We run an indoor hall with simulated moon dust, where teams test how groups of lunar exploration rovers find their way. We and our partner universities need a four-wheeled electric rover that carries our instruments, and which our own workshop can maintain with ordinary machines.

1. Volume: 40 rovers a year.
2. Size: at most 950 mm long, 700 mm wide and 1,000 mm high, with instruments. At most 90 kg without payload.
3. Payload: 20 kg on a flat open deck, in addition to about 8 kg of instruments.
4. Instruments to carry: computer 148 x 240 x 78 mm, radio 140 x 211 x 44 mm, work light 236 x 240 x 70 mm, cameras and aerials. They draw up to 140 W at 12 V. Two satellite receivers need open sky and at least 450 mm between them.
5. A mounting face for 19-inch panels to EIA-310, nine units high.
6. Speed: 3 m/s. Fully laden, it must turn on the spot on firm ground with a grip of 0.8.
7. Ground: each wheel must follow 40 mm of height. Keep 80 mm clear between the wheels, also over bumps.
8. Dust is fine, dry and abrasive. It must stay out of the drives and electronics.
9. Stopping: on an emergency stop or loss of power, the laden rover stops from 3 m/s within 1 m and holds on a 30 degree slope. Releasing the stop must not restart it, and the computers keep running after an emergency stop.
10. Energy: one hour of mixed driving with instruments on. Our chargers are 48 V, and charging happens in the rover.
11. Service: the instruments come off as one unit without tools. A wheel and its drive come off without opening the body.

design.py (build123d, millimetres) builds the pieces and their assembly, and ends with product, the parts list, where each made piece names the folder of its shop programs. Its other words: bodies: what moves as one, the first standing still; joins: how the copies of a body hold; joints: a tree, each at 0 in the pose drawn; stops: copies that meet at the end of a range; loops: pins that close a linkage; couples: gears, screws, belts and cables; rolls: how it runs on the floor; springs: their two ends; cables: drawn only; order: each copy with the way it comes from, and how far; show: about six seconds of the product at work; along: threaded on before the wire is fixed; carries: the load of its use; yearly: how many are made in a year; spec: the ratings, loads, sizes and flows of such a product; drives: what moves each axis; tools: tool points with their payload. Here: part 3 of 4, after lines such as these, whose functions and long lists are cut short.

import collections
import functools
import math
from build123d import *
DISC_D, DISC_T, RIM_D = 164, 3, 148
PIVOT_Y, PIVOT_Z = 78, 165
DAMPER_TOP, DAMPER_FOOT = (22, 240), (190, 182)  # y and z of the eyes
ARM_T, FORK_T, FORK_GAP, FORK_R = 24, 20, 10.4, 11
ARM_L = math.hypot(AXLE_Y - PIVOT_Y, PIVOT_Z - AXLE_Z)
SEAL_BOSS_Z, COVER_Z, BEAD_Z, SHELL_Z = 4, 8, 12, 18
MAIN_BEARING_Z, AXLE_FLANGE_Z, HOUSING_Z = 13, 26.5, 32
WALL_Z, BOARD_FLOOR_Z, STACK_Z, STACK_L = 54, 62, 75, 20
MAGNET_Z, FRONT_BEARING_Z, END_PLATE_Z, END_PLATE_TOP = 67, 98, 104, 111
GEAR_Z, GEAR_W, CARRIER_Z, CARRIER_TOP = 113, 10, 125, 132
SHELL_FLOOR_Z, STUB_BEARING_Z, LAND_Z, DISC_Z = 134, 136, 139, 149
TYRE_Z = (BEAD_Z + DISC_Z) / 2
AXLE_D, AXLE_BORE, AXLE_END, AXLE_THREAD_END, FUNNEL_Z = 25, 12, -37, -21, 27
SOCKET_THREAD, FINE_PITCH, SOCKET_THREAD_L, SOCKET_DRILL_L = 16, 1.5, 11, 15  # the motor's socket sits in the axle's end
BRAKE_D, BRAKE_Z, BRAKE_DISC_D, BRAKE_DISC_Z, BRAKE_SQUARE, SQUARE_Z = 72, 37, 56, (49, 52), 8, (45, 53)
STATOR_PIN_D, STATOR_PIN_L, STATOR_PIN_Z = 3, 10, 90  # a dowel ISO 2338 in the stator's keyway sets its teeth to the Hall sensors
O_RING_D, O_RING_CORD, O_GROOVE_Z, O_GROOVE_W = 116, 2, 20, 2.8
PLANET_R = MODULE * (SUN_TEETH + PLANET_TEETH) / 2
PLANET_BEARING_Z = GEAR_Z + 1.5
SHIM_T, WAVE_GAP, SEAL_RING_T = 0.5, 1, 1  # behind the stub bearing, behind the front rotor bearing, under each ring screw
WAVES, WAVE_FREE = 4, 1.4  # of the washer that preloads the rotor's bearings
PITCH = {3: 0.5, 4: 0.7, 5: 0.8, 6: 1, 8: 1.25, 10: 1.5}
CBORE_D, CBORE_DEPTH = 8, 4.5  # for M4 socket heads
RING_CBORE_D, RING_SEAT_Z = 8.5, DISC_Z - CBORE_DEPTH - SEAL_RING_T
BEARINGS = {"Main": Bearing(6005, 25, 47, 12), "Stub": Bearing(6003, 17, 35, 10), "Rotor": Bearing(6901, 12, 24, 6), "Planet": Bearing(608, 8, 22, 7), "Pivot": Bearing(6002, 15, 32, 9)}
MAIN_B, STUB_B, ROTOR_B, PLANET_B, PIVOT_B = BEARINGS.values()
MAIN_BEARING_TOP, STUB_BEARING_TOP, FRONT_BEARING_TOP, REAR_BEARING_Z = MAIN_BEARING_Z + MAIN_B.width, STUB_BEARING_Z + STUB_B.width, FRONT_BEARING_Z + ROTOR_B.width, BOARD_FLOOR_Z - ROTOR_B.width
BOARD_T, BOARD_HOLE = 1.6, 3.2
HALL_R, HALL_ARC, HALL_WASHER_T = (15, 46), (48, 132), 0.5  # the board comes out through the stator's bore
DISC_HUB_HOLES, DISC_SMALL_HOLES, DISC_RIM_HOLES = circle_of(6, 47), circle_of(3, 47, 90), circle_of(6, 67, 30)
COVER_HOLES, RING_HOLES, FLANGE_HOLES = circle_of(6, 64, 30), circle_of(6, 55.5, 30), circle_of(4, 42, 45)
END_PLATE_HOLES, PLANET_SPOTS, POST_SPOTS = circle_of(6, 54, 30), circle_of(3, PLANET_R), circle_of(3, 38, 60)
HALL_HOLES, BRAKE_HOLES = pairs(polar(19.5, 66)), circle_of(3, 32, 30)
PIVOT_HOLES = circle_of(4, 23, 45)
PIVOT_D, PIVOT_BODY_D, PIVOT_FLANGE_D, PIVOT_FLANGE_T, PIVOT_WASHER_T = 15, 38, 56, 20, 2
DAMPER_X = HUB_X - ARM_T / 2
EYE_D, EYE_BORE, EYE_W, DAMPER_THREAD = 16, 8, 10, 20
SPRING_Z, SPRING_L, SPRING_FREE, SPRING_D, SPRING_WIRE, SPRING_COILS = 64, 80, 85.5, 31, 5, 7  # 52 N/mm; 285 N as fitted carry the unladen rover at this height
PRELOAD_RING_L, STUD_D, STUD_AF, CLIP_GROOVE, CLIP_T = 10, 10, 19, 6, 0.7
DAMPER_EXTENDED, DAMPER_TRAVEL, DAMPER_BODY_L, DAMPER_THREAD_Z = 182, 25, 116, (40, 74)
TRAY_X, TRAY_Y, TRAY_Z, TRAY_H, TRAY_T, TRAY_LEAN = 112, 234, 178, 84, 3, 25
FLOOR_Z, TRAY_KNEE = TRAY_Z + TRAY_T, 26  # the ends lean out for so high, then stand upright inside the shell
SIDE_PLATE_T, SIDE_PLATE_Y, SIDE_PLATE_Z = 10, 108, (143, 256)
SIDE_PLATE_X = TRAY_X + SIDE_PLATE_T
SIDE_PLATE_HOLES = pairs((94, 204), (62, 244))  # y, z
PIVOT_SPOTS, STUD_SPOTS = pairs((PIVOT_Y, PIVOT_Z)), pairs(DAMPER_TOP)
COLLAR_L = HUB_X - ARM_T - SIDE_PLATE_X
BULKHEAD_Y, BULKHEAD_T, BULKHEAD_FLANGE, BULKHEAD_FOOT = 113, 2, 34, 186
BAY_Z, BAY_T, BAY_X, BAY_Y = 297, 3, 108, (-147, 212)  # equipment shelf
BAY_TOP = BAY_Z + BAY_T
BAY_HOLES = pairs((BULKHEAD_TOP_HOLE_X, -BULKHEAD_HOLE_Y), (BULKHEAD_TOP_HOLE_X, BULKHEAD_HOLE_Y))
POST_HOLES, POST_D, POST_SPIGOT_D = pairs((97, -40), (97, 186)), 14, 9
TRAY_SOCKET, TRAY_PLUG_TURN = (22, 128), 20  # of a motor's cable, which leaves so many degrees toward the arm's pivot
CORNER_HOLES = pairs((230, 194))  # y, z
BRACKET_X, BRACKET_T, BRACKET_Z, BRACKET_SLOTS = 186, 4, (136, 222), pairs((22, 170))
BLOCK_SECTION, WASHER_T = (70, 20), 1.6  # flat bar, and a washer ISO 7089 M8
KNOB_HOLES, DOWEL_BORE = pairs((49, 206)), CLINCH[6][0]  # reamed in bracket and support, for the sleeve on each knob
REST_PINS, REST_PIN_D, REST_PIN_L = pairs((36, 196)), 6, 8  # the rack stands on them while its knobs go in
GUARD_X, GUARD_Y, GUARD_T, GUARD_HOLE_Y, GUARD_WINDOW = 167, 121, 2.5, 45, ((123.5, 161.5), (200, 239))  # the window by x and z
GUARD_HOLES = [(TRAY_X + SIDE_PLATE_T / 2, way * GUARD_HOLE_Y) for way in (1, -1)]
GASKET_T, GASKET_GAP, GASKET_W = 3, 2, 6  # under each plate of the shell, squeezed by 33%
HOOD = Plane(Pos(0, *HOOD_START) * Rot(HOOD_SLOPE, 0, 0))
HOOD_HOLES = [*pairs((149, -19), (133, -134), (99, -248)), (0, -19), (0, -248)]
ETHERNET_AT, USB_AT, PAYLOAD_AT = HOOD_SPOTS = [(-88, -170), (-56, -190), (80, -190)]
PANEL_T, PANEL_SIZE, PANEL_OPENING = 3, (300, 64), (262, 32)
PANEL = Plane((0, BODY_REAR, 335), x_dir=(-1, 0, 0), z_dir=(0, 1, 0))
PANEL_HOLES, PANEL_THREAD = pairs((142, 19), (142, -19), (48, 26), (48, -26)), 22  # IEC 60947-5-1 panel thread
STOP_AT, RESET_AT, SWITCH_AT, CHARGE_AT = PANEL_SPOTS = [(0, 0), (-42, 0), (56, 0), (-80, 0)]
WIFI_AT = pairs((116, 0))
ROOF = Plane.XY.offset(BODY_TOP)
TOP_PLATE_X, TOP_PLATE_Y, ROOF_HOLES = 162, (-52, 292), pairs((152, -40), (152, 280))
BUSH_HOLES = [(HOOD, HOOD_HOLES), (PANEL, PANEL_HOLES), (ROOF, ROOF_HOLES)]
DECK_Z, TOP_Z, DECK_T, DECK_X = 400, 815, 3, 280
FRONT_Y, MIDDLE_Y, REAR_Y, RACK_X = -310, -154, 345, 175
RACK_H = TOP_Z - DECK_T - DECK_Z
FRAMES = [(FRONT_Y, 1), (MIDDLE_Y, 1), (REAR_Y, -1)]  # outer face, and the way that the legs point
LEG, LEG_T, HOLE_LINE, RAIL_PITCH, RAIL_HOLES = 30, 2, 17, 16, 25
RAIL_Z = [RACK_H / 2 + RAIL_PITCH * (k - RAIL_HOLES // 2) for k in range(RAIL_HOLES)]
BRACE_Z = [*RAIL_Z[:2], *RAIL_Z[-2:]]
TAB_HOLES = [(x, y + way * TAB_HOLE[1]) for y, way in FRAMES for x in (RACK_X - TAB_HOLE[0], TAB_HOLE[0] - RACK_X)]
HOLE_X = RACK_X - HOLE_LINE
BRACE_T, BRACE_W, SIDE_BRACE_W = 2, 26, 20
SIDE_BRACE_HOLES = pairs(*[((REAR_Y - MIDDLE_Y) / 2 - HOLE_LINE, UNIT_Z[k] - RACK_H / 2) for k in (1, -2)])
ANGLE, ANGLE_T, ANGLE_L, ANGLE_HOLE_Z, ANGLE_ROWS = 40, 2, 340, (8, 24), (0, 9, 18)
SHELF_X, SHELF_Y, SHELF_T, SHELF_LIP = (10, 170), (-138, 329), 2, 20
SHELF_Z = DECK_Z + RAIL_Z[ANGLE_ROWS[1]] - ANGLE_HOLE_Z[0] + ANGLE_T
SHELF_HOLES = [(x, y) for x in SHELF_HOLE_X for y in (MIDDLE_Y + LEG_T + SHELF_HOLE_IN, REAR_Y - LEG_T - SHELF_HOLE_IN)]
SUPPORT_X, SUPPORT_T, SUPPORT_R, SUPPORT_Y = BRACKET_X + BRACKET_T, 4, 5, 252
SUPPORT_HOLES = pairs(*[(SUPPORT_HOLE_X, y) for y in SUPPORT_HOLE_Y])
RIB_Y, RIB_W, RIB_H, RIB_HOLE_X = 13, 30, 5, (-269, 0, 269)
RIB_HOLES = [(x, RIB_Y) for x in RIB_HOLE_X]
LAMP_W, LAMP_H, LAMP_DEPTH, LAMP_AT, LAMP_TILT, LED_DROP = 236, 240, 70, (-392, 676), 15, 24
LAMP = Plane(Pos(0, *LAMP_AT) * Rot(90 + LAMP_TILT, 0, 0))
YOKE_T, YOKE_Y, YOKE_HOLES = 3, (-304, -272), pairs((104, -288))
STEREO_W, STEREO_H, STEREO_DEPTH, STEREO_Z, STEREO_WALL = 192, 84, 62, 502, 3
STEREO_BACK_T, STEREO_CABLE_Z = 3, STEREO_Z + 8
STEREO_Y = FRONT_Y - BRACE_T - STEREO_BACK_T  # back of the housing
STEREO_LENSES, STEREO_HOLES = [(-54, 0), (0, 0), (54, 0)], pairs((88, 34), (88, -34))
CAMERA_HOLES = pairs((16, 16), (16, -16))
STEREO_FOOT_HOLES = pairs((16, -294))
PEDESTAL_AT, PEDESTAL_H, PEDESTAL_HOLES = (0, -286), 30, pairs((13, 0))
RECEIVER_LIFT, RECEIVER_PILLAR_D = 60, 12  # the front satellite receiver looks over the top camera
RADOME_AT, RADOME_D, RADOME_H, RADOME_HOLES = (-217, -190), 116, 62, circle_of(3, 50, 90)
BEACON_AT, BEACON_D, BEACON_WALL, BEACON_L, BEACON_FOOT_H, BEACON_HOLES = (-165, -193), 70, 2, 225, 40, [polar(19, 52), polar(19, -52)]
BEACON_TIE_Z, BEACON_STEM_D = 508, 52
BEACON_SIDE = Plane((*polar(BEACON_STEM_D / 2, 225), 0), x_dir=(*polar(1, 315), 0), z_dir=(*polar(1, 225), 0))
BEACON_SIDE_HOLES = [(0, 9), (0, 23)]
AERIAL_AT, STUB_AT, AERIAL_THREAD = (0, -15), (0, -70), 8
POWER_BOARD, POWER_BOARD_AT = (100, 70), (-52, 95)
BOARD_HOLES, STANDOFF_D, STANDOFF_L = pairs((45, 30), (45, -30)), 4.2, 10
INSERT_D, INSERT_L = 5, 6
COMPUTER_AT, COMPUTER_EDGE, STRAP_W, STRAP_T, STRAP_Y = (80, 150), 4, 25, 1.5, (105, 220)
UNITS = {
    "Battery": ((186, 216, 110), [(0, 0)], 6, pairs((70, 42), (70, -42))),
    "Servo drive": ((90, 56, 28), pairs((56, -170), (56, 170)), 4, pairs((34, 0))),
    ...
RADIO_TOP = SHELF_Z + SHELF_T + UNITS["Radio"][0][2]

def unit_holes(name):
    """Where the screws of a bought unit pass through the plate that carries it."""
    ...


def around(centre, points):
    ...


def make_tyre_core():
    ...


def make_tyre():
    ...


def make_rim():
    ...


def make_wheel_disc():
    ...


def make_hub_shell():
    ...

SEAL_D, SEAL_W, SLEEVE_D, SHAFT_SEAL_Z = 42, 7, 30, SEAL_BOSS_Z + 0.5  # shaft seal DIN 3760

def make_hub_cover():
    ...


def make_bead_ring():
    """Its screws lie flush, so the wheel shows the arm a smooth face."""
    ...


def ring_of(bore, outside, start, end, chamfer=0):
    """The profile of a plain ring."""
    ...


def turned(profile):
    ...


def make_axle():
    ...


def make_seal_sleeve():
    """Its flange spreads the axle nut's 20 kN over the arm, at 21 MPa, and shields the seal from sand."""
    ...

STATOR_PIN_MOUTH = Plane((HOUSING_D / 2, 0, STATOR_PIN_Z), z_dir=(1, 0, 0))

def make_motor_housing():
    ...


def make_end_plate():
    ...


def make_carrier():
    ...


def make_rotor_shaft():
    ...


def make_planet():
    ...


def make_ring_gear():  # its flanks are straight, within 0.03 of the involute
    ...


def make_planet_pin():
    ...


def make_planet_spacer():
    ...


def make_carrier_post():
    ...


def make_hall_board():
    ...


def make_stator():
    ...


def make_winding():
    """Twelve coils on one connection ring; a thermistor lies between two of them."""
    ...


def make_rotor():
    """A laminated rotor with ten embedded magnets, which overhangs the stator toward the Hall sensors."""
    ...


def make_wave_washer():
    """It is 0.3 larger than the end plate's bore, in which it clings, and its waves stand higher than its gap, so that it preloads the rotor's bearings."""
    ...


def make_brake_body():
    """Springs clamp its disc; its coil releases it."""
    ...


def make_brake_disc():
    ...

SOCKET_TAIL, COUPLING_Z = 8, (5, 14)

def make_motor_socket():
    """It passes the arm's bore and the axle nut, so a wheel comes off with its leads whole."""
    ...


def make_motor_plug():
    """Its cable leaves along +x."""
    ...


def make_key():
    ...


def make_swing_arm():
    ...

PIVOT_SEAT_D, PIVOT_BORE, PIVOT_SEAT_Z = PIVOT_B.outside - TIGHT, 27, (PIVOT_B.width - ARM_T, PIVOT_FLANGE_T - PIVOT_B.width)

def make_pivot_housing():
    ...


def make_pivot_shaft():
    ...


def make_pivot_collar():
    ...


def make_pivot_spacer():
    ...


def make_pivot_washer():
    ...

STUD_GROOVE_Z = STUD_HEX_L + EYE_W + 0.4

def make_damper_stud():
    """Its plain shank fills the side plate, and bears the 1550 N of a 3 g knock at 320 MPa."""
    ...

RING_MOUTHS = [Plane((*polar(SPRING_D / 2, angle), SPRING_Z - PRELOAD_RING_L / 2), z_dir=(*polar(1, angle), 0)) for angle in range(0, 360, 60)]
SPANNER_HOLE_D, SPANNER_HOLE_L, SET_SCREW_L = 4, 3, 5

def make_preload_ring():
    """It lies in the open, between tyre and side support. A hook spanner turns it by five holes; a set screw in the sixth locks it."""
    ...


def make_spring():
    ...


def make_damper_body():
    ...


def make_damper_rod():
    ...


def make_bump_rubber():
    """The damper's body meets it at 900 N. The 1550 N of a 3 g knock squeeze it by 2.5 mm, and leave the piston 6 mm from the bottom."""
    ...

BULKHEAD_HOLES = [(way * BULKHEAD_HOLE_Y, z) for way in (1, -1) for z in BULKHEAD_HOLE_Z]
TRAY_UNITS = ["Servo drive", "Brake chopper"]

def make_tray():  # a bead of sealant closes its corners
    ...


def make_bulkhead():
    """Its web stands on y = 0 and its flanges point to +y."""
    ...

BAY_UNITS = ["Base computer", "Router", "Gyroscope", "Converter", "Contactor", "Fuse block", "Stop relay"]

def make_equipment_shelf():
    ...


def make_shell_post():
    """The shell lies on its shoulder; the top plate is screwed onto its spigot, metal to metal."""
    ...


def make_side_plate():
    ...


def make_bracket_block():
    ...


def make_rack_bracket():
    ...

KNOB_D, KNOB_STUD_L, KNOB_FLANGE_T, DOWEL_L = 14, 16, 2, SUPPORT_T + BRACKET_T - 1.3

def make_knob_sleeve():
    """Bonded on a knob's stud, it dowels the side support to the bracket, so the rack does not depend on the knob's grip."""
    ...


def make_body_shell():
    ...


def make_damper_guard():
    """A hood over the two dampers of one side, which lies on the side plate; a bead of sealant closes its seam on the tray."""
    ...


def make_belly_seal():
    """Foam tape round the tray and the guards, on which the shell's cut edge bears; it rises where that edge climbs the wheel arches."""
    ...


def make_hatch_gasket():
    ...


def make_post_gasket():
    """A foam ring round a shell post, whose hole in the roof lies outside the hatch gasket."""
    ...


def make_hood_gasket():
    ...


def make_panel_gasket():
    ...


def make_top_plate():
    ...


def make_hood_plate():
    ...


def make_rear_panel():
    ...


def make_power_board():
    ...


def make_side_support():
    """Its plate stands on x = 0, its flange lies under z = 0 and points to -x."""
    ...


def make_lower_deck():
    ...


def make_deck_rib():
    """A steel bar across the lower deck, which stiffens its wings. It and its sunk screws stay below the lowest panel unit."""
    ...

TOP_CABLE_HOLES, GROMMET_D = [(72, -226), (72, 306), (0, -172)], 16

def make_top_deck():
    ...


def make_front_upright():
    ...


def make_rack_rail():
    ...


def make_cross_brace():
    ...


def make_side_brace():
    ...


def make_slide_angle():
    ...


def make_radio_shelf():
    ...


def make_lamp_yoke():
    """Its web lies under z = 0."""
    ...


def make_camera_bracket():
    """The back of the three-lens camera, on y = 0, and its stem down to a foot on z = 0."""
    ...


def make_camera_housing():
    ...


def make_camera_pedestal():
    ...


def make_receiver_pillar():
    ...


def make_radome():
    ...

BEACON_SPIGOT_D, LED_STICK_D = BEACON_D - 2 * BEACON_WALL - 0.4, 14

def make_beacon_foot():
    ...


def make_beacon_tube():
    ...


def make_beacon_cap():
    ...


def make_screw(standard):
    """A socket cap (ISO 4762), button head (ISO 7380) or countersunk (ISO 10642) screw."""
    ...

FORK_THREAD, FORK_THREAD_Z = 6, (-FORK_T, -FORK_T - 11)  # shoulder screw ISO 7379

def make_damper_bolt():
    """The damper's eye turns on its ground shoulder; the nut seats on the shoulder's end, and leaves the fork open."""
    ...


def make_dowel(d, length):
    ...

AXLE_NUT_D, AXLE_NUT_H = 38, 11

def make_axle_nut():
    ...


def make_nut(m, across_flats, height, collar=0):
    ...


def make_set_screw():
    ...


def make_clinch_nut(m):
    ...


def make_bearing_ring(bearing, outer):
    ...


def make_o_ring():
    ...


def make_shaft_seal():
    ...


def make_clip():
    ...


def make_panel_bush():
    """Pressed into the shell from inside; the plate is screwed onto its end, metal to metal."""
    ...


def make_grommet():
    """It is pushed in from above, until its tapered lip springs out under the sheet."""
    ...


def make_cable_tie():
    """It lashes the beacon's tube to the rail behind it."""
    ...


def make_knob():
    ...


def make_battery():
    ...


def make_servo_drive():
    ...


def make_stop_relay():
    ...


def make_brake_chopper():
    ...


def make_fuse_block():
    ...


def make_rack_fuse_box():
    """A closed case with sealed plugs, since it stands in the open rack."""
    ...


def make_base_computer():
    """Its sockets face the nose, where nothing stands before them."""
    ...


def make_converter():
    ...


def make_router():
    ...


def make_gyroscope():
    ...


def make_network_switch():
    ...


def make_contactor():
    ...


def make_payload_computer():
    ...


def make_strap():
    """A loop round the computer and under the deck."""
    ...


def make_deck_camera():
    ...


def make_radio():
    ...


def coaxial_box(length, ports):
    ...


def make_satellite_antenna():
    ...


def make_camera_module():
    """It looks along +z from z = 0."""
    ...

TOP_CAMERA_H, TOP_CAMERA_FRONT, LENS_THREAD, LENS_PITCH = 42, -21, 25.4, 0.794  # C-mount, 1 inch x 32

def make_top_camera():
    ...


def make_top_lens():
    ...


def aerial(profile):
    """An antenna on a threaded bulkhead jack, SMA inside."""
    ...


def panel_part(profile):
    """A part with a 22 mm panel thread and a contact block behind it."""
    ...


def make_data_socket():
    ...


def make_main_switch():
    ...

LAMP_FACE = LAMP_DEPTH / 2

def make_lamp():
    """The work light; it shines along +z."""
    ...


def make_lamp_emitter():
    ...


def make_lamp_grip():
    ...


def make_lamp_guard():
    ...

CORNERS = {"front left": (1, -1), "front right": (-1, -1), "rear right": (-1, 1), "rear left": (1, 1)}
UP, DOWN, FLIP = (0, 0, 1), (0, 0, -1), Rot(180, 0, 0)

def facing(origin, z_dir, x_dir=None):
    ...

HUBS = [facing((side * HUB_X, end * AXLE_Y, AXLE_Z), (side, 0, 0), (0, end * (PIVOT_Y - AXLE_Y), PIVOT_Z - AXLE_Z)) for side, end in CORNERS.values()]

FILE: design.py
DAMPERS = [facing((side * DAMPER_X, end * DAMPER_FOOT[0], DAMPER_FOOT[1]), (0, end * (DAMPER_TOP[0] - DAMPER_FOOT[0]), DAMPER_TOP[1] - DAMPER_FOOT[1]), (side, 0, 0)) for side, end in CORNERS.values()]
STUDS = [facing((side * SIDE_PLATE_X, end * DAMPER_TOP[0], DAMPER_TOP[1]), (side, 0, 0), (0, 0, -1)) for side, end in CORNERS.values()]
TRAY_SOCKETS = [facing((side * TRAY_SOCKET[0], end * TRAY_SOCKET[1], TRAY_Z), DOWN, (side, -end * math.tan(math.radians(TRAY_PLUG_TURN)), 0)) for side, end in CORNERS.values()]
PIVOT = [(ARM_L, 0)]


def level(spots, z, down=False, base=Location()):
    """Places at the spots of a level, upright or upside down."""
    return [base * Pos(x, y, z) * (FLIP if down else Location()) for x, y in spots]


def in_hubs(z=0, spots=((0, 0),), down=False):
    return [place for hub in HUBS for place in level(spots, z, down, hub)]


def on_sides(x, spots, way=1):
    """Places on both sides of the rover at spots (y, z), with their z pointing outward (1) or inward (-1)."""
    return [facing((side * x, y, z), (side * way, 0, 0), (0, side * way, 0)) for side in (1, -1) for y, z in spots]


def on_frames(rows, depth, way):
    """Places on the uprights' cross legs at rows of (frame, height), so deep behind the outer face, pointing out (1) or in (-1)."""
    return [facing((x, FRAMES[k][0] + FRAMES[k][1] * depth, DECK_Z + z), (0, -way * FRAMES[k][1], 0), (1, 0, 0)) for k, z in rows for x in (HOLE_X, -HOLE_X)]


def uprights(frames):
    """The same piece serves both sides, turned over."""
    return [facing((side * RACK_X, y, DECK_Z + (0 if side * way > 0 else RACK_H)), (0, 0, side * way), (side, 0, 0)) for y, way in frames for side in (1, -1)]


def units(name, z):
    return level(UNITS[name][1], z)


BRACE_ROWS = [(k, z) for k in range(len(FRAMES)) for z in BRACE_Z]
LOW_ROWS = [(k, z) for k, z in BRACE_ROWS if k and z < ANGLE]  # these screws also pass the lowest slide angles
ANGLE_ONLY_ROWS = [(k, RAIL_Z[row + 1]) for k in (1, 2) for row in ANGLE_ROWS[1:]]
SIDE_BRACE = facing((-RACK_X, (MIDDLE_Y + REAR_Y) / 2, DECK_Z + RACK_H / 2), (-1, 0, 0), (0, -1, 0))
STEREO = facing((0, STEREO_Y, STEREO_Z), (0, -1, 0), (1, 0, 0))
CAMERA_SPOTS = [spot for lens in STEREO_LENSES for spot in around(lens, CAMERA_HOLES)]
UNDER_TOP, UNDER_DECK, BEACON_Z = TOP_Z - DECK_T, DECK_Z - DECK_T, DECK_Z + BEACON_FOOT_H
ON_ROOF, ON_HOOD, ON_PANEL = (face.offset(GASKET_GAP).location for face in (ROOF, HOOD, PANEL))
UNDER_PLATE = Pos(0, 0, -GASKET_T)
ON_BEACON_SIDE = level(BEACON_SIDE_HOLES, 0, False, Pos(*BEACON_AT, DECK_Z) * BEACON_SIDE.location)

PLACES = {
    # wheels
    "Tyre": [hub * Pos(0, 0, TYRE_Z) * (FLIP if side > 0 else Location()) for hub, (side, end) in zip(HUBS, CORNERS.values())],
    "Tyre core": in_hubs(TYRE_Z),
    "Rim": in_hubs(),
    "Wheel disc": in_hubs(DISC_Z),
    "Disc screw": in_hubs(DISC_Z + DISC_T, DISC_HUB_HOLES),
    "Small disc screw": in_hubs(DISC_Z + DISC_T, DISC_SMALL_HOLES),
    "Rim screw": in_hubs(DISC_Z + DISC_T, DISC_RIM_HOLES),
    "Hub shell": in_hubs(),
    "Hub cover": in_hubs(),
    "Bead ring": in_hubs(COVER_Z),
    "Cover screw": in_hubs(COVER_Z, COVER_HOLES, True),
    "O-ring": in_hubs(O_GROOVE_Z + O_GROOVE_W / 2),
    "Shaft seal": in_hubs(SHAFT_SEAL_Z),
    "Ring gear": in_hubs(GEAR_Z),
    "Sealing ring": in_hubs(RING_SEAT_Z, RING_HOLES),
    "Ring screw": in_hubs(RING_SEAT_Z + SEAL_RING_T, RING_HOLES),
    "Main bearing outer ring": in_hubs(MAIN_BEARING_Z),
    "Main bearing inner ring": in_hubs(MAIN_BEARING_Z),
    "Stub bearing outer ring": in_hubs(STUB_BEARING_Z),
    "Stub bearing inner ring": in_hubs(STUB_BEARING_Z),
    "Stub shim": in_hubs(STUB_BEARING_Z - SHIM_T),
    # motors and gears
    "Axle": in_hubs(),
    "Axle key": in_hubs(),
    "Axle nut": in_hubs(-ARM_T, down=True),
    "Axle socket": in_hubs(AXLE_END, down=True),
    "Axle plug": in_hubs(AXLE_END, down=True),
    "Seal sleeve": in_hubs(),
    "Flange screw": in_hubs(AXLE_FLANGE_Z, FLANGE_HOLES, True),
    "Motor housing": in_hubs(),
    "Brake body": in_hubs(),
    "Brake disc": in_hubs(),
    "Brake screw": in_hubs(BRAKE_Z, BRAKE_HOLES, True),
    "Stator pin": [hub * STATOR_PIN_MOUTH.offset(-STATOR_PIN_L - 0.5).location for hub in HUBS],
    "Stator": in_hubs(),
    "Stator winding": in_hubs(),
    "Rotor": in_hubs(),
    "Rotor shaft": in_hubs(),
    "Rotor bearing outer ring": [hub * Pos(0, 0, z) for hub in HUBS for z in (REAR_BEARING_Z, FRONT_BEARING_Z)],
    "Rotor bearing inner ring": [hub * Pos(0, 0, z) for hub in HUBS for z in (REAR_BEARING_Z, FRONT_BEARING_Z)],
    "Wave washer": in_hubs(FRONT_BEARING_TOP - (WAVE_FREE - WAVE_GAP) / 2),
    "Hall board": in_hubs(BOARD_FLOOR_Z + HALL_WASHER_T),
    "Hall washer": in_hubs(BOARD_FLOOR_Z, HALL_HOLES),
    "Hall screw": in_hubs(BOARD_FLOOR_Z + HALL_WASHER_T + BOARD_T, HALL_HOLES),
    "End plate": in_hubs(),
    "End plate screw": in_hubs(END_PLATE_TOP - CBORE_DEPTH, END_PLATE_HOLES),
    "Planet pin": in_hubs(0, PLANET_SPOTS),
    "Planet": [hub * Rot(0, 0, 120 * k) * Pos(PLANET_R, 0, GEAR_Z) for hub in HUBS for k in range(3)],
    "Planet bearing outer ring": in_hubs(PLANET_BEARING_Z, PLANET_SPOTS),
    "Planet bearing inner ring": in_hubs(PLANET_BEARING_Z, PLANET_SPOTS),
    "Planet spacer": in_hubs(0, PLANET_SPOTS),
    "Carrier post": in_hubs(0, POST_SPOTS),
    "Carrier": in_hubs(),
    "Carrier screw": in_hubs(CARRIER_TOP - CBORE_DEPTH, POST_SPOTS),
    # suspension
    "Swing arm": [hub * (Location() if side * end < 0 else Pos(0, 0, -ARM_T) * FLIP) for hub, (side, end) in zip(HUBS, CORNERS.values())],
    "Pivot housing": in_hubs(0, PIVOT),
    "Pivot housing screw": in_hubs(PIVOT_FLANGE_T - CBORE_DEPTH, around(PIVOT[0], PIVOT_HOLES)),
    "Pivot bearing outer ring": [hub * Pos(ARM_L, 0, z) for hub in HUBS for z in (-ARM_T, PIVOT_SEAT_Z[1])],
    "Pivot bearing inner ring": [hub * Pos(ARM_L, 0, z) for hub in HUBS for z in (-ARM_T, PIVOT_SEAT_Z[1])],
    "Pivot spacer": in_hubs(PIVOT_SEAT_Z[0], PIVOT),
    "Pivot collar": in_hubs(-ARM_T - COLLAR_L, PIVOT),
    "Pivot washer": in_hubs(PIVOT_FLANGE_T, PIVOT),
    "Pivot screw": in_hubs(PIVOT_FLANGE_T + PIVOT_WASHER_T, PIVOT),
    "Pivot shaft": [facing((0, y, z), (1, 0, 0)) for y, z in PIVOT_SPOTS],
    "Damper body": DAMPERS,
    "Damper rod": DAMPERS,
    "Bump rubber": DAMPERS,
    "Spring": [damper * Pos(0, 0, SPRING_Z) for damper in DAMPERS],
    "Preload ring": DAMPERS,
    "Preload screw": [damper * RING_MOUTHS[0].offset(DAMPER_THREAD / 2 + SET_SCREW_L - SPRING_D / 2).location for damper in DAMPERS],
    "Damper stud": STUDS,
    "Stud nut": [stud * Pos(0, 0, -SIDE_PLATE_T - TRAY_T) * FLIP for stud in STUDS],
    "Damper clip": [stud * Pos(0, 0, STUD_GROOVE_Z) for stud in STUDS],
    "Damper bolt": [facing((side * (DAMPER_X + FORK_T / 2), end * DAMPER_FOOT[0], DAMPER_FOOT[1]), (side, 0, 0)) for side, end in CORNERS.values()],
    "Damper nut": [facing((side * (DAMPER_X - FORK_T / 2), end * DAMPER_FOOT[0], DAMPER_FOOT[1]), (-side, 0, 0)) for side, end in CORNERS.values()],
    # chassis
    "Tray": [Pos(0, 0, TRAY_Z)],
    "Tray nut": on_sides(TRAY_X - TRAY_T, SIDE_PLATE_HOLES, -1),
    "Side plate": on_sides(TRAY_X, [(0, PIVOT_Z)]),
    "Side plate screw": on_sides(SIDE_PLATE_X, SIDE_PLATE_HOLES),
    "Bulkhead": [Rot(0, 0, turn) * Pos(0, BULKHEAD_Y, BULKHEAD_FOOT) for turn in (0, 180)],
    "Bulkhead nut": [Rot(0, 0, turn) * place for turn in (0, 180) for place in on_sides(TRAY_X - TRAY_T - BULKHEAD_T, BULKHEAD_HOLES[:2], -1) + level(BAY_HOLES[2:], BAY_Z - BULKHEAD_T, True)],
    "Bulkhead screw": on_sides(TRAY_X, BULKHEAD_HOLES),
    "Corner nut": on_sides(TRAY_X - TRAY_T, CORNER_HOLES, -1),
    "Corner screw": on_sides(TRAY_X, CORNER_HOLES),
    "Tray socket": TRAY_SOCKETS,
    "Tray socket nut": [socket * Pos(0, 0, -TRAY_T) * FLIP for socket in TRAY_SOCKETS],
    "Tray plug": TRAY_SOCKETS,
    "Battery": units("Battery", FLOOR_Z),
    "Battery screw": level(unit_holes("Battery"), TRAY_Z, True),
    **{name: units(name, FLOOR_Z) for name in TRAY_UNITS},
    "Drive screw": level([spot for name in TRAY_UNITS for spot in unit_holes(name)], TRAY_Z, True),
    "Equipment shelf": [Pos(0, 0, BAY_Z)],
    "Equipment shelf screw": level(BAY_HOLES, BAY_TOP),
    **{name: units(name, BAY_TOP) for name in BAY_UNITS},
    "Equipment screw": level([spot for name in BAY_UNITS for spot in unit_holes(name)], BAY_Z, True),
    "Power board standoff": level(around(POWER_BOARD_AT, BOARD_HOLES), BAY_Z),
    "Power board": level([POWER_BOARD_AT], BAY_Z + STANDOFF_L),
    "Power board screw": level(around(POWER_BOARD_AT, BOARD_HOLES), BAY_Z + STANDOFF_L + BOARD_T),
    "Shell post": level(POST_HOLES, BAY_TOP),
    "Post screw": level(POST_HOLES, BAY_Z, True),
    # body
    "Damper guard": [Rot(0, 0, turn) for turn in (0, 180)],
    "Guard screw": [place for turn in (0, 180) for place in level(GUARD_HOLES, SIDE_PLATE_Z[1] + GUARD_T, False, Rot(0, 0, turn))],
    "Belly seal": [Location()],
    "Body shell": [Location()],
    "Panel bush": [place for face, spots in BUSH_HOLES for place in level(spots, 0, False, face.location)],
    "Hatch gasket": [ON_ROOF * UNDER_PLATE],
    "Post gasket": level(POST_HOLES, 0, False, ON_ROOF * UNDER_PLATE),
    "Hood gasket": [ON_HOOD * UNDER_PLATE],
    "Panel gasket": [ON_PANEL * UNDER_PLATE],
    "Top plate": [ON_ROOF],
    "Top plate screw": level(POST_HOLES, PANEL_T, False, ON_ROOF),
    "Top plate corner screw": level(ROOF_HOLES, PANEL_T, False, ON_ROOF),
    "Hood plate": [ON_HOOD],
    "Ethernet socket": level([ETHERNET_AT], PANEL_T, False, ON_HOOD),
    "USB socket": level([USB_AT], PANEL_T, False, ON_HOOD),
    "Payload socket": level([PAYLOAD_AT], PANEL_T, False, ON_HOOD),
    "Rear panel": [ON_PANEL],
    "Stop button": level([STOP_AT], PANEL_T, False, ON_PANEL),
    "Reset button": level([RESET_AT], PANEL_T, False, ON_PANEL),
    "Main switch": level([SWITCH_AT], PANEL_T, False, ON_PANEL),
    "Charge socket": level([CHARGE_AT], PANEL_T, False, ON_PANEL),
    "Panel nut": level(HOOD_SPOTS, 0, True, ON_HOOD) + level(PANEL_SPOTS, 0, True, ON_PANEL),
    "Wireless antenna": level(WIFI_AT, PANEL_T, False, ON_PANEL),
    "Wireless antenna nut": level(WIFI_AT, 0, True, ON_PANEL),
    "Panel screw": level(HOOD_HOLES, PANEL_T, False, ON_HOOD) + level(PANEL_HOLES, PANEL_T, False, ON_PANEL),
    # rack supports
    "Bracket block": on_sides(SIDE_PLATE_X, [(0, BRACKET_SLOTS[0][1])]),
    "Rack bracket": on_sides(BRACKET_X, [(0, BRACKET_Z[0])]),
    "Bracket washer": on_sides(SUPPORT_X, BRACKET_SLOTS),
    "Bracket screw": on_sides(SUPPORT_X + WASHER_T, BRACKET_SLOTS),
    "Bracket nut": on_sides(BRACKET_X, KNOB_HOLES, -1),
    "Rest pin": on_sides(BRACKET_X, REST_PINS),
    "Side support": [Rot(0, 0, turn) * Pos(SUPPORT_X, 0, UNDER_DECK) for turn in (0, 180)],
    "Support nut": level(sorted(SUPPORT_HOLES, reverse=True), UNDER_DECK - SUPPORT_T, True),
    "Knob sleeve": on_sides(SUPPORT_X + SUPPORT_T, KNOB_HOLES),
    "Knob": on_sides(SUPPORT_X + SUPPORT_T + KNOB_FLANGE_T, KNOB_HOLES),
    # rack
    "Lower deck": [Pos(0, 0, UNDER_DECK)],
    "Deck screw": level(SUPPORT_HOLES, DECK_Z),

    "Deck rib": [Pos(0, RIB_Y, DECK_Z)],
    "Rib screw": level(RIB_HOLES, DECK_Z + RIB_H),
    "Rib nut": level(RIB_HOLES, UNDER_DECK, True),
    "Front upright": uprights(FRAMES[:1]),
    "Rack rail": uprights(FRAMES[1:]),
    "Upright nut": [place for spot in TAB_HOLES for place in level([spot], DECK_Z + LEG_T) + level([spot], UNDER_TOP - LEG_T, True)],
    "Upright screw": level(TAB_HOLES, UNDER_DECK, True) + level(TAB_HOLES, TOP_Z),
    "Cross brace": [facing((0, y, DECK_Z + RACK_H / 2), (0, -way, 0), (way, 0, 0)) for y, way in FRAMES],
    "Brace screw": on_frames(BRACE_ROWS, -BRACE_T, 1),
    "Brace nut": on_frames([row for row in BRACE_ROWS if row not in LOW_ROWS], LEG_T, -1),
    "Slide angle": [facing((0, y + way * LEG_T, DECK_Z + RAIL_Z[row] - ANGLE_HOLE_Z[0]), UP, (way, 0, 0)) for y, way in FRAMES[1:] for row in ANGLE_ROWS],
    "Angle screw": on_frames(ANGLE_ONLY_ROWS, 0, 1),
    "Angle nut": on_frames(LOW_ROWS + ANGLE_ONLY_ROWS, LEG_T + ANGLE_T, -1),
    "Side brace": [SIDE_BRACE],
    "Side brace screw": level(SIDE_BRACE_HOLES, BRACE_T, False, SIDE_BRACE),
    "Side brace nut": level(SIDE_BRACE_HOLES, -LEG_T, True, SIDE_BRACE),
    "Radio shelf": [Pos(0, 0, SHELF_Z)],
    "Shelf screw": level(SHELF_HOLES, SHELF_Z + SHELF_T),
    "Shelf nut": level(SHELF_HOLES, SHELF_Z - ANGLE_T, True),
    "Top deck": [Pos(0, 0, UNDER_TOP)],
    "Grommet": [*level(TOP_CABLE_HOLES, UNDER_TOP), facing((0, STEREO_Y, STEREO_CABLE_Z), (0, 1, 0))],
    "Yoke screw": level(YOKE_HOLES, TOP_Z),
    "Yoke nut": level(YOKE_HOLES, UNDER_TOP - YOKE_T, True),
    # rack equipment
    "Radio": units("Radio", SHELF_Z + SHELF_T),
    "Radio screw": level(unit_holes("Radio"), SHELF_Z, True),
    "Oscillator": [Pos(130, 102, RADIO_TOP)],
    "Splitter": [Pos(130, 200, RADIO_TOP)],
    "Payload computer": units("Payload computer", DECK_Z),
    "Strap": level([(COMPUTER_AT[0], y) for y in STRAP_Y], DECK_Z),
    "Deck camera": units("Deck camera", DECK_Z),
    "Deck unit screw": level(unit_holes("Rack fuse box") + unit_holes("Payload computer") + unit_holes("Deck camera") + around(BEACON_AT, BEACON_HOLES), UNDER_DECK, True),
    "Rack fuse box": units("Rack fuse box", DECK_Z),
    "Beacon foot": level([BEACON_AT], DECK_Z),
    "Beacon insert": level(around(BEACON_AT, BEACON_HOLES), DECK_Z, True) + ON_BEACON_SIDE,
    "Beacon screw": ON_BEACON_SIDE,
    "Beacon LED stick": level([BEACON_AT], BEACON_Z - 4),
    "Beacon tube": level([BEACON_AT], BEACON_Z),
    "Beacon cap": level([BEACON_AT], BEACON_Z + BEACON_L),
    "Cable tie": level([BEACON_AT], BEACON_TIE_Z),
    "Camera bracket": [Pos(0, STEREO_Y, DECK_Z)],
    "Camera bracket screw": level(STEREO_FOOT_HOLES, DECK_Z + STEREO_BACK_T),
    "Camera bracket nut": level(STEREO_FOOT_HOLES, UNDER_DECK, True),
    "Camera housing": [STEREO],
    "Camera housing insert": level(STEREO_HOLES, 0, True, STEREO),
    "Camera housing screw": level(STEREO_HOLES, -STEREO_BACK_T, True, STEREO),
    "Camera module": level(STEREO_LENSES, STEREO_DEPTH - STEREO_WALL, False, STEREO),
    "Camera module screw": level(CAMERA_SPOTS, STEREO_DEPTH, False, STEREO),
    "Lamp yoke": [Pos(0, 0, UNDER_TOP)],
    "Lamp": [LAMP.location],
    "Lamp emitter": [LAMP.location],
    "Lamp grip": [LAMP.location],
    "Lamp guard": [LAMP.location * Pos(0, 0, z) * Rot(0, turn, 0) for z, turn in ((0, 0), (2 * LAMP_FACE + 4, 180))],
    "Lamp screw": on_sides(LAMP_W / 2 + YOKE_T, [LAMP_AT]),
    "Camera pedestal": level([PEDESTAL_AT], TOP_Z),
    "Top camera": level([PEDESTAL_AT], TOP_Z + PEDESTAL_H),
    "Top camera lens": [facing((PEDESTAL_AT[0], PEDESTAL_AT[1] + TOP_CAMERA_FRONT, TOP_Z + PEDESTAL_H + TOP_CAMERA_H / 2), (0, -1, 0))],
    "Top camera screw": level(around(PEDESTAL_AT, PEDESTAL_HOLES), UNDER_TOP - YOKE_T, True),
    "Receiver pillar": level(unit_holes("Satellite antenna")[:2], TOP_Z),
    "Receiver screw": level(unit_holes("Satellite antenna")[:2], UNDER_TOP, True),
    "Satellite antenna": [Pos(x, y, TOP_Z + lift) for (x, y), lift in zip(UNITS["Satellite antenna"][1], (RECEIVER_LIFT, 0))],
    "Radome": level([RADOME_AT], TOP_Z),
    "Radome insert": level(around(RADOME_AT, RADOME_HOLES), TOP_Z, True),
    "Top unit screw": level(unit_holes("Satellite antenna")[2:] + around(RADOME_AT, RADOME_HOLES), UNDER_TOP, True),
    "Network switch": [Pos(*UNITS["Network switch"][1][0], UNDER_TOP) * Rot(0, 180, 0)],
    "Switch screw": level(unit_holes("Network switch"), TOP_Z),
    "Patch antenna": level([RADOME_AT], TOP_Z),
    "Ranging antenna": level([AERIAL_AT], TOP_Z),
    "Stub antenna": level([STUB_AT], TOP_Z),
    "Antenna nut": level([RADOME_AT, AERIAL_AT, STUB_AT], UNDER_TOP, True),
}

SCREWS = {
    "Disc screw": "ISO7380 M5x12", "Rim screw": "ISO7380 M4x12", "Cover screw": "ISO10642 M4x20", "Ring screw": "ISO4762 M4x30", "Flange screw": "ISO10642 M5x16",
    "Hall screw": "ISO7380 M3x8", "End plate screw": "ISO4762 M4x10", "Carrier screw": "ISO4762 M4x25", "Pivot housing screw": "ISO4762 M4x30", "Pivot screw": "ISO7380 M8x16",
    "Side plate screw": "ISO7380 M6x20", "Bulkhead screw": "ISO7380 M5x10", "Battery screw": "ISO7380 M6x12", "Drive screw": "ISO7380 M4x10",
    "Equipment shelf screw": "ISO7380 M5x10", "Equipment screw": "ISO7380 M4x10", "Power board screw": "ISO7380 M3x8", "Post screw": "ISO7380 M5x12", "Top plate screw": "ISO7380 M5x12",
    "Panel screw": "ISO7380 M4x10", "Bracket screw": "ISO4762 M8x80", "Deck screw": "ISO7380 M5x10", "Upright screw": "ISO7380 M5x8", "Brace screw": "ISO7380 M5x10",
    "Angle screw": "ISO7380 M5x8", "Side brace screw": "ISO7380 M5x8", "Shelf screw": "ISO7380 M5x8", "Yoke screw": "ISO7380 M5x10", "Radio screw": "ISO7380 M4x10",
    "Deck unit screw": "ISO7380 M4x10", "Camera bracket screw": "ISO7380 M4x10", "Camera housing screw": "ISO7380 M4x10", "Guard screw": "ISO7380 M4x12",
    "Camera module screw": "ISO7380 M3x8", "Lamp screw": "ISO7380 M8x16", "Top camera screw": "ISO4762 M4x45", "Top unit screw": "ISO7380 M4x10", "Switch screw": "ISO7380 M4x10",
    "Small disc screw": "ISO7380 M4x12", "Brake screw": "ISO4762 M3x25", "Corner screw": "ISO7380 M5x8", "Top plate corner screw": "ISO7380 M4x10", "Rib screw": "ISO10642 M5x12",
    "Beacon screw": "ISO7380 M4x8", "Receiver screw": "ISO4762 M4x70",
}


def copies(name, shape=None):
    """Every copy of a piece, in its place; a screw needs no shape."""
    return [place * (shape or make_screw(SCREWS[name])) for place in PLACES[name]]


if __name__ == "__main__":
    m5_nut, jack_nut, socket, plug = make_clinch_nut(5), make_nut(AERIAL_THREAD, 13, 4), make_motor_socket(), make_motor_plug()
    standoff, insert = turned(ring_of(3, STANDOFF_D, 0, STANDOFF_L)), turned(ring_of(4, INSERT_D, -INSERT_L, 0))
    assembly = Compound(children=[
        *copies("Tyre", make_tyre()),  # Tyre
        *copies("Tyre core", make_tyre_core()),  # Tyre core
        *copies("Rim", make_rim()),  # Rim
        *copies("Wheel disc", make_wheel_disc()),  # Wheel disc
        *copies("Disc screw"),  # Disc screw
        *copies("Small disc screw"),  # Small disc screw
        *copies("Rim screw"),  # Rim screw
        *copies("Hub shell", make_hub_shell()),  # Hub shell
        *copies("Hub cover", make_hub_cover()),  # Hub cover
        *copies("Bead ring", make_bead_ring()),  # Bead ring
        *copies("Cover screw"),  # Cover screw
        *copies("O-ring", make_o_ring()),  # O-ring
        *copies("Shaft seal", make_shaft_seal()),  # Shaft seal
        *copies("Ring gear", make_ring_gear()),  # Ring gear
        *copies("Sealing ring", turned(ring_of(4.2, 8, 0, SEAL_RING_T))),  # Sealing ring
        *copies("Ring screw"),  # Ring screw
        *copies("Main bearing outer ring", make_bearing_ring(MAIN_B, True)),  # Main bearing outer ring
        *copies("Main bearing inner ring", make_bearing_ring(MAIN_B, False)),  # Main bearing inner ring
        *copies("Stub bearing outer ring", make_bearing_ring(STUB_B, True)),  # Stub bearing outer ring
        *copies("Stub bearing inner ring", make_bearing_ring(STUB_B, False)),  # Stub bearing inner ring
        *copies("Stub shim", turned(ring_of(STUB_B.bore + 0.1, 22, 0, SHIM_T))),  # Stub shim
        *copies("Axle", make_axle()),  # Axle
        *copies("Axle key", make_key()),  # Axle key
        *copies("Axle nut", make_axle_nut()),  # Axle nut
        *copies("Axle socket", socket),  # Axle socket
        *copies("Axle plug", plug),  # Axle plug
        *copies("Seal sleeve", make_seal_sleeve()),  # Seal sleeve
        *copies("Flange screw"),  # Flange screw
        *copies("Motor housing", make_motor_housing()),  # Motor housing
        *copies("Brake body", make_brake_body()),  # Brake body
        *copies("Brake disc", make_brake_disc()),  # Brake disc
        *copies("Brake screw"),  # Brake screw
        *copies("Stator pin", make_dowel(STATOR_PIN_D, STATOR_PIN_L)),  # Stator pin
        *copies("Stator", make_stator()),  # Stator
        *copies("Stator winding", make_winding()),  # Stator winding
        *copies("Rotor", make_rotor()),  # Rotor
        *copies("Rotor shaft", make_rotor_shaft()),  # Rotor shaft
        *copies("Rotor bearing outer ring", make_bearing_ring(ROTOR_B, True)),  # Rotor bearing outer ring
        *copies("Rotor bearing inner ring", make_bearing_ring(ROTOR_B, False)),  # Rotor bearing inner ring
        *copies("Wave washer", make_wave_washer()),  # Wave washer
        *copies("Hall board", make_hall_board()),  # Hall board
        *copies("Hall washer", turned(ring_of(3.2, 7, 0, HALL_WASHER_T))),  # Hall washer
        *copies("Hall screw"),  # Hall screw
        *copies("End plate", make_end_plate()),  # End plate
        *copies("End plate screw"),  # End plate screw
        *copies("Planet pin", make_planet_pin()),  # Planet pin
        *copies("Planet", make_planet()),  # Planet
        *copies("Planet bearing outer ring", make_bearing_ring(PLANET_B, True)),  # Planet bearing outer ring
        *copies("Planet bearing inner ring", make_bearing_ring(PLANET_B, False)),  # Planet bearing inner ring
        *copies("Planet spacer", make_planet_spacer()),  # Planet spacer
        *copies("Carrier post", make_carrier_post()),  # Carrier post
        *copies("Carrier", make_carrier()),  # Carrier
        *copies("Carrier screw"),  # Carrier screw
        *copies("Swing arm", make_swing_arm()),  # Swing arm
        *copies("Pivot housing", make_pivot_housing()),  # Pivot housing
        *copies("Pivot housing screw"),  # Pivot housing screw
        *copies("Pivot bearing outer ring", make_bearing_ring(PIVOT_B, True)),  # Pivot bearing outer ring
        *copies("Pivot bearing inner ring", make_bearing_ring(PIVOT_B, False)),  # Pivot bearing inner ring
        *copies("Pivot spacer", make_pivot_spacer()),  # Pivot spacer
        *copies("Pivot collar", make_pivot_collar()),  # Pivot collar
        *copies("Pivot washer", make_pivot_washer()),  # Pivot washer
        *copies("Pivot screw"),  # Pivot screw
        *copies("Pivot shaft", make_pivot_shaft()),  # Pivot shaft
        *copies("Damper body", make_damper_body()),  # Damper body
        *copies("Damper rod", make_damper_rod()),  # Damper rod
        *copies("Bump rubber", make_bump_rubber()),  # Bump rubber
        *copies("Spring", make_spring()),  # Spring
        *copies("Preload ring", make_preload_ring()),  # Preload ring
        *copies("Preload screw", make_set_screw()),  # Preload screw
        *copies("Damper stud", make_damper_stud()),  # Damper stud
        *copies("Stud nut", make_nut(STUD_D, 16, 8.4, 3)),  # Stud nut
        *copies("Damper clip", make_clip()),  # Damper clip
        *copies("Damper bolt", make_damper_bolt()),  # Damper bolt
        *copies("Damper nut", make_nut(FORK_THREAD, 10, 5.2, 1.8)),  # Damper nut
        *copies("Tray", make_tray()),  # Tray
        *copies("Tray nut", make_clinch_nut(6)),  # Tray nut
        *copies("Side plate", make_side_plate()),  # Side plate
        *copies("Side plate screw"),  # Side plate screw
        *copies("Bulkhead", make_bulkhead()),  # Bulkhead
        *copies("Bulkhead nut", m5_nut),  # Bulkhead nut
        *copies("Bulkhead screw"),  # Bulkhead screw
        *copies("Corner nut", m5_nut),  # Corner nut
        *copies("Corner screw"),  # Corner screw
        *copies("Tray socket", socket),  # Tray socket
        *copies("Tray socket nut", make_nut(SOCKET_THREAD, 20, 4)),  # Tray socket nut
        *copies("Tray plug", plug),  # Tray plug
        *copies("Battery", make_battery()),  # Battery
        *copies("Battery screw"),  # Battery screw
        *copies("Servo drive", make_servo_drive()),  # Servo drive
        *copies("Brake chopper", make_brake_chopper()),  # Brake chopper
        *copies("Drive screw"),  # Drive screw
        *copies("Equipment shelf", make_equipment_shelf()),  # Equipment shelf
        *copies("Equipment shelf screw"),  # Equipment shelf screw
        *copies("Base computer", make_base_computer()),  # Base computer
        *copies("Router", make_router()),  # Router
        *copies("Gyroscope", make_gyroscope()),  # Gyroscope
        *copies("Converter", make_converter()),  # Converter
        *copies("Contactor", make_contactor()),  # Contactor
        *copies("Fuse block", make_fuse_block()),  # Fuse block
        *copies("Stop relay", make_stop_relay()),  # Stop relay
        *copies("Equipment screw"),  # Equipment screw
        *copies("Power board standoff", standoff),  # Power board standoff
        *copies("Power board", make_power_board()),  # Power board
        *copies("Power board screw"),  # Power board screw
        *copies("Shell post", make_shell_post()),  # Shell post
        *copies("Post screw"),  # Post screw
        *copies("Damper guard", make_damper_guard()),  # Damper guard
        *copies("Guard screw"),  # Guard screw
        *copies("Belly seal", make_belly_seal()),  # Belly seal
        *copies("Body shell", make_body_shell()),  # Body shell
        *copies("Panel bush", make_panel_bush()),  # Panel bush
        *copies("Hatch gasket", make_hatch_gasket()),  # Hatch gasket
        *copies("Post gasket", make_post_gasket()),  # Post gasket
        *copies("Hood gasket", make_hood_gasket()),  # Hood gasket
        *copies("Panel gasket", make_panel_gasket()),  # Panel gasket
        *copies("Top plate", make_top_plate()),  # Top plate
        *copies("Top plate screw"),  # Top plate screw
        *copies("Top plate corner screw"),  # Top plate corner screw
        *copies("Hood plate", make_hood_plate()),  # Hood plate
        *copies("Ethernet socket", make_data_socket()),  # Ethernet socket
        *copies("USB socket", make_data_socket()),  # USB socket
        *copies("Payload socket", panel_part([(42, 0), (42, 8, 2), (26, 10), (26, 16), (32, 18), (32, 26), (20, 32), (0, 32)])),  # Payload socket
        *copies("Rear panel", make_rear_panel()),  # Rear panel
        *copies("Stop button", panel_part([(30, 0), (30, 9), (20, 9), (20, 17), (40, 19), (40, 26), (28, 32), (0, 32)])),  # Stop button
        *copies("Reset button", panel_part([(29, 0), (29, 7, 1.5), (22, 7), (22, 9, 1), (0, 9)])),  # Reset button
        *copies("Main switch", make_main_switch()),  # Main switch
        *copies("Charge socket", panel_part([(29, 0), (29, 4, 1), (22, 4), (22, 14, 1), (17, 14), (17, 4), (0, 4)])),  # Charge socket
        *copies("Panel nut", make_nut(PANEL_THREAD, 27, 5)),  # Panel nut
        *copies("Wireless antenna", aerial([(22, 0), (24, 14), (22, 28), (8, 45), (0, 45)])),  # Wireless antenna
        *copies("Wireless antenna nut", jack_nut),  # Wireless antenna nut
        *copies("Panel screw"),  # Panel screw
        *copies("Bracket block", make_bracket_block()),  # Bracket block
        *copies("Rack bracket", make_rack_bracket()),  # Rack bracket
        *copies("Bracket washer", turned(ring_of(8.4, 16, 0, WASHER_T))),  # Bracket washer
        *copies("Bracket screw"),  # Bracket screw
        *copies("Bracket nut", make_clinch_nut(6)),  # Bracket nut
        *copies("Rest pin", make_dowel(REST_PIN_D, REST_PIN_L)),  # Rest pin
        *copies("Side support", make_side_support()),  # Side support
        *copies("Support nut", m5_nut),  # Support nut
        *copies("Knob sleeve", make_knob_sleeve()),  # Knob sleeve
        *copies("Knob", make_knob()),  # Knob
        *copies("Lower deck", make_lower_deck()),  # Lower deck
        *copies("Deck screw"),  # Deck screw
        *copies("Deck rib", make_deck_rib()),  # Deck rib
        *copies("Rib screw"),  # Rib screw
        *copies("Rib nut", m5_nut),  # Rib nut
        *copies("Front upright", make_front_upright()),  # Front upright
        *copies("Rack rail", make_rack_rail()),  # Rack rail
        *copies("Upright nut", m5_nut),  # Upright nut
        *copies("Upright screw"),  # Upright screw
        *copies("Cross brace", make_cross_brace()),  # Cross brace
        *copies("Brace screw"),  # Brace screw
        *copies("Brace nut", m5_nut),  # Brace nut
        *copies("Slide angle", make_slide_angle()),  # Slide angle
        *copies("Angle screw"),  # Angle screw
        *copies("Angle nut", m5_nut),  # Angle nut
        *copies("Side brace", make_side_brace()),  # Side brace
        *copies("Side brace screw"),  # Side brace screw
        *copies("Side brace nut", m5_nut),  # Side brace nut
        *copies("Radio shelf", make_radio_shelf()),  # Radio shelf
        *copies("Shelf screw"),  # Shelf screw
        *copies("Shelf nut", m5_nut),  # Shelf nut
        *copies("Top deck", make_top_deck()),  # Top deck
        *copies("Grommet", make_grommet()),  # Grommet
        *copies("Yoke screw"),  # Yoke screw
        *copies("Yoke nut", m5_nut),  # Yoke nut
        *copies("Radio", make_radio()),  # Radio
        *copies("Radio screw"),  # Radio screw
        *copies("Oscillator", coaxial_box(80, 3)),  # Oscillator
        *copies("Splitter", coaxial_box(100, 5)),  # Splitter
        *copies("Payload computer", make_payload_computer()),  # Payload computer
        *copies("Strap", make_strap()),  # Strap
        *copies("Deck camera", make_deck_camera()),  # Deck camera
        *copies("Deck unit screw"),  # Deck unit screw
        *copies("Rack fuse box", make_rack_fuse_box()),  # Rack fuse box
        *copies("Beacon foot", make_beacon_foot()),  # Beacon foot
        *copies("Beacon insert", insert),  # Beacon insert
        *copies("Beacon screw"),  # Beacon screw
        *copies("Beacon LED stick", turned([(0, 0), (LED_STICK_D, 0), (LED_STICK_D, 200, 2), (0, 200)])),  # Beacon LED stick
        *copies("Beacon tube", make_beacon_tube()),  # Beacon tube
        *copies("Beacon cap", make_beacon_cap()),  # Beacon cap
        *copies("Cable tie", make_cable_tie()),  # Cable tie
        *copies("Camera bracket", make_camera_bracket()),  # Camera bracket
        *copies("Camera bracket screw"),  # Camera bracket screw
        *copies("Camera bracket nut", make_clinch_nut(4)),  # Camera bracket nut
        *copies("Camera housing", make_camera_housing()),  # Camera housing
        *copies("Camera housing insert", insert),  # Camera housing insert
        *copies("Camera housing screw"),  # Camera housing screw
        *copies("Camera module", make_camera_module()),  # Camera module
        *copies("Camera module screw"),  # Camera module screw
        *copies("Lamp yoke", make_lamp_yoke()),  # Lamp yoke
        *copies("Lamp", make_lamp()),  # Lamp
        *copies("Lamp emitter", make_lamp_emitter()),  # Lamp emitter
        *copies("Lamp grip", make_lamp_grip()),  # Lamp grip
        *copies("Lamp guard", make_lamp_guard()),  # Lamp guard
        *copies("Lamp screw"),  # Lamp screw
        *copies("Camera pedestal", make_camera_pedestal()),  # Camera pedestal
        *copies("Top camera", make_top_camera()),  # Top camera
        *copies("Top camera lens", make_top_lens()),  # Top camera lens
        *copies("Top camera screw"),  # Top camera screw
        *copies("Receiver pillar", make_receiver_pillar()),  # Receiver pillar
        *copies("Receiver screw"),  # Receiver screw
        *copies("Satellite antenna", make_satellite_antenna()),  # Satellite antenna
        *copies("Radome", make_radome()),  # Radome
        *copies("Radome insert", insert),  # Radome insert
        *copies("Top unit screw"),  # Top unit screw
        *copies("Network switch", make_network_switch()),  # Network switch
        *copies("Switch screw"),  # Switch screw
        *copies("Patch antenna", aerial([(78, 0), (78, 16), (60, 27), (0, 27)])),  # Patch antenna
        *copies("Ranging antenna", aerial([(12, 0), (12, 10), (5, 12), (5, 50), (12, 55), (34, 59), (35, 71), (27, 77), (0, 77)])),  # Ranging antenna
        *copies("Stub antenna", aerial([(16, 0), (16, 24), (12, 28), (11, 76, 2), (0, 76)])),  # Stub antenna
        *copies("Antenna nut", jack_nut),  # Antenna nut
    ])


# ================================================================ the product
def of(*pieces):
    """The names of the pieces' copies."""
    return [f"{piece}-{k + 1}" for piece in pieces for k in range(len(PLACES[piece]))]


def place_of(copy):
    piece, _, number = copy.rpartition("-")
    return PLACES[piece][int(number) - 1]


def numbers(vector):
    return [round(v, 4) for v in vector]


def point(place, *local):
    return numbers((place * Pos(*local)).position)


def direction(place, *local):
    return numbers(((place * Pos(*local)).position - place.position).normalized())


def put(names, travel, way=1):
    """Steps that bring the copies in along their own z: from above (1) or from below (-1)."""
    steps = {}
    for name in of(names) if isinstance(names, str) else names:
        steps.setdefault(tuple(v + 0.0 for v in direction(place_of(name), 0, 0, way)), []).append(name)
    return [{"put": some, "from": list(way_in), "travel": travel} for way_in, some in steps.items()]


def bring(names, way_in, travel):
    return [{"put": [names] if isinstance(names, str) else names, "from": list(way_in), "travel": travel}]


def steer(names, *moves):
    """A step whose way, from the place outward, has several straight moves."""
    return [{"put": names, "path": [list(move) for move in moves]}]


def share(piece, k, count):
    """The k-th of so many equal shares of a piece's copies."""
    size = len(PLACES[piece]) // count
    return of(piece)[k * size:(k + 1) * size]


def group(name, first, *steps):
    return [{"group": name, "steps": [{"put": [first] if isinstance(first, str) else first}, *[step for some in steps for step in some]]}]


def joined(pieces, others, how):
    """Joins the copies pair by pair, or several to each of the others."""
    pieces, others = (of(x) if isinstance(x, str) else x for x in (pieces, others))
    return [[name, others[k * len(others) // len(pieces)], how] for k, name in enumerate(pieces)]


def pressed_in(hosts, along, *pieces):
    """Gives each of the hosts, which lie side by side and run along a direction, the nuts that are nearest to its line."""
    host_of = lambda nut: min(hosts, key=lambda host: (place_of(nut).position - place_of(host).position).cross(Vector(along)).length)
    return {host: [nut for nut in of(*pieces) if host_of(nut) == host] for host in hosts}


def thread(male, d, pitch, start, end, spot=(0, 0)):
    return {"male": male, "d": d, "pitch": pitch, "from": [*spot, start], "to": [*spot, end]}


def made(material, finish, *pieces):
    return {name: {"folder": name.lower().replace(" ", "_"), "material": material, "finish": finish} for name in pieces}


def bought(name, finish, material, grams, threads=()):
    return {"bought": name, "finish": finish, "material": material, "grams": grams, **({"threads": list(threads)} if threads else {})}


def unit(piece, name, finish, grams, material="aluminium"):
    _, _, m, spots = UNITS[piece]
    return {piece: bought(name, finish, material, grams, [thread(False, m, PITCH[m], 0, 2.5 * m, spot) for spot in spots])}


JACK_THREAD, BUSH_THREAD = [thread(True, AERIAL_THREAD, PITCH[8], 0, -11)], [thread(True, PANEL_THREAD, 1.5, 0, -12)]
SOCKET_THREADS = [thread(True, SOCKET_THREAD, FINE_PITCH, 0, -SOCKET_TAIL), thread(True, SOCKET_THREAD, 1, *COUPLING_Z)]
SHOCK, WORK_LIGHT = f"oil damper with bump rubber, {DAMPER_EXTENDED} between eyes, stroke {DAMPER_TRAVEL}, M20x1 body", "COB LED work light 12 V 40 W"
MOTOR = "frameless brushless motor 100x20 with keyway and thermistor, 48 V 500 W, 2600 rpm, 2.2 N m at 13 A, 4 N m at 24 A"
BRAKE = "spring-applied brake 72x17 for a square of 8, 3.2 N m, 48 V 10 W"
MOTOR_LEAD = "sealed right-angle plug of a hybrid motor cable, 3 poles of 25 A and 9 of 2 A"
# Every screw without a lock nut goes in with medium thread locker, and the gears run in grease
STANDARD = {
    **SCREWS, "Stud nut": "ISO7040 M10", "Damper nut": f"ISO7040 M{FORK_THREAD}", "Camera bracket nut": "CLINCH M4", "Bracket washer": "ISO7089 M8",
    "Damper clip": "DIN6799 6", "Hall washer": "NYLON M3", "O-ring": "ORING 116x2", "Stator pin": "ISO2338 3x10", "Rest pin": "ISO2338 6x8",
    **dict.fromkeys(["Wireless antenna nut", "Antenna nut"], "ISO4035 M8"),
    **dict.fromkeys(["Tray nut", "Bracket nut"], "CLINCH M6"),
    **dict.fromkeys(["Bulkhead nut", "Corner nut", "Support nut", "Rib nut", "Upright nut", "Yoke nut", "Brace nut", "Angle nut", "Side brace nut", "Shelf nut"], "CLINCH M5"),
    "Power board standoff": "STANDOFF M3x10",
    **dict.fromkeys(["Beacon insert", "Radome insert", "Camera housing insert"], "INSERT M4x6"),
    **{f"{use} bearing {ring} ring": f"BEARING {bearing.number}" for use, bearing in BEARINGS.items() for ring in ("outer", "inner")},
}
PIECES = {
    **made("rubber NR", "#56585c plastic", "Tyre"),
    **made("foam", "dark grey plastic", "Tyre core"),
    **made("foam", "black rubber", "Post gasket", "Hatch gasket", "Hood gasket", "Panel gasket"),
    **made("aluminium 6061-T6", "aluminium", "Rim", "Wheel disc", "Bead ring", "Hub shell", "Motor housing", "End plate", "Carrier", "Carrier post", "Pivot housing", "Preload ring", "Bracket block",
           "Shell post", "Side plate", "Rack bracket", "Lower deck", "Top deck", "Cross brace", "Side brace", "Receiver pillar"),
    **made("aluminium 6061-T6", "black paint", "Swing arm", "Hub cover"),
    **made("aluminium 6063-T6", "aluminium", "Slide angle"),
    **made("stainless steel 304", "stainless steel", "Deck rib"),
    **made("aluminium 5052-H32", "aluminium", "Tray", "Bulkhead", "Equipment shelf", "Top plate", "Hood plate", "Rear panel", "Side support", "Front upright", "Rack rail", "Radio shelf", "Lamp yoke",
           "Camera bracket"),
    **made("alloy steel 42CrMo4", "blackened steel", "Axle", "Pivot shaft", "Ring gear", "Planet pin", "Damper stud"),
    **made("case-hardening steel 16MnCr5", "steel", "Rotor shaft", "Planet"),
    **made("stainless steel 420", "stainless steel", "Seal sleeve"),
    **made("stainless steel 303", "stainless steel", "Planet spacer", "Pivot collar", "Pivot spacer", "Pivot washer", "Knob sleeve"),
    **made("spring steel", "black paint", "Spring"),
    **made("HDPE", "black plastic", "Body shell"),
    **made("PA12", "black plastic", "Camera housing", "Camera pedestal", "Beacon foot", "Beacon cap", "Damper guard"),
    **made("PA12", "white plastic", "Radome"),
    **made("acrylic", "#b9bdf5 plastic", "Beacon tube"),
    **made("FR4", "green plastic", "Hall board", "Power board"),
    **{name: {"bought": standard, **({"finish": "stainless steel"} if name in SCREWS else {})} for name, standard in STANDARD.items()},
    "Shaft seal": bought("shaft seal DIN 3760 30x42x7", "black rubber", "rubber NBR", 9),
    "Axle nut": bought("self-locking shaft nut M25x1.5, tightened to 100 N m", "zinc steel", "steel", 52, [thread(False, AXLE_D, FINE_PITCH, 0, AXLE_NUT_H)]),
    **dict.fromkeys(["Axle socket", "Tray socket"], bought("sealed keyed socket M16x1.5, 3 poles of 25 A and 9 of 2 A", "steel", "brass C360", 22, SOCKET_THREADS)),
    **dict.fromkeys(["Axle plug", "Tray plug"], bought(MOTOR_LEAD, "black plastic", "zinc", 40, [thread(False, SOCKET_THREAD, 1, *COUPLING_Z)])),
    "Tray socket nut": bought("lock nut M16x1.5", "steel", "brass C360", 5, [thread(False, SOCKET_THREAD, FINE_PITCH, 0, 4)]),
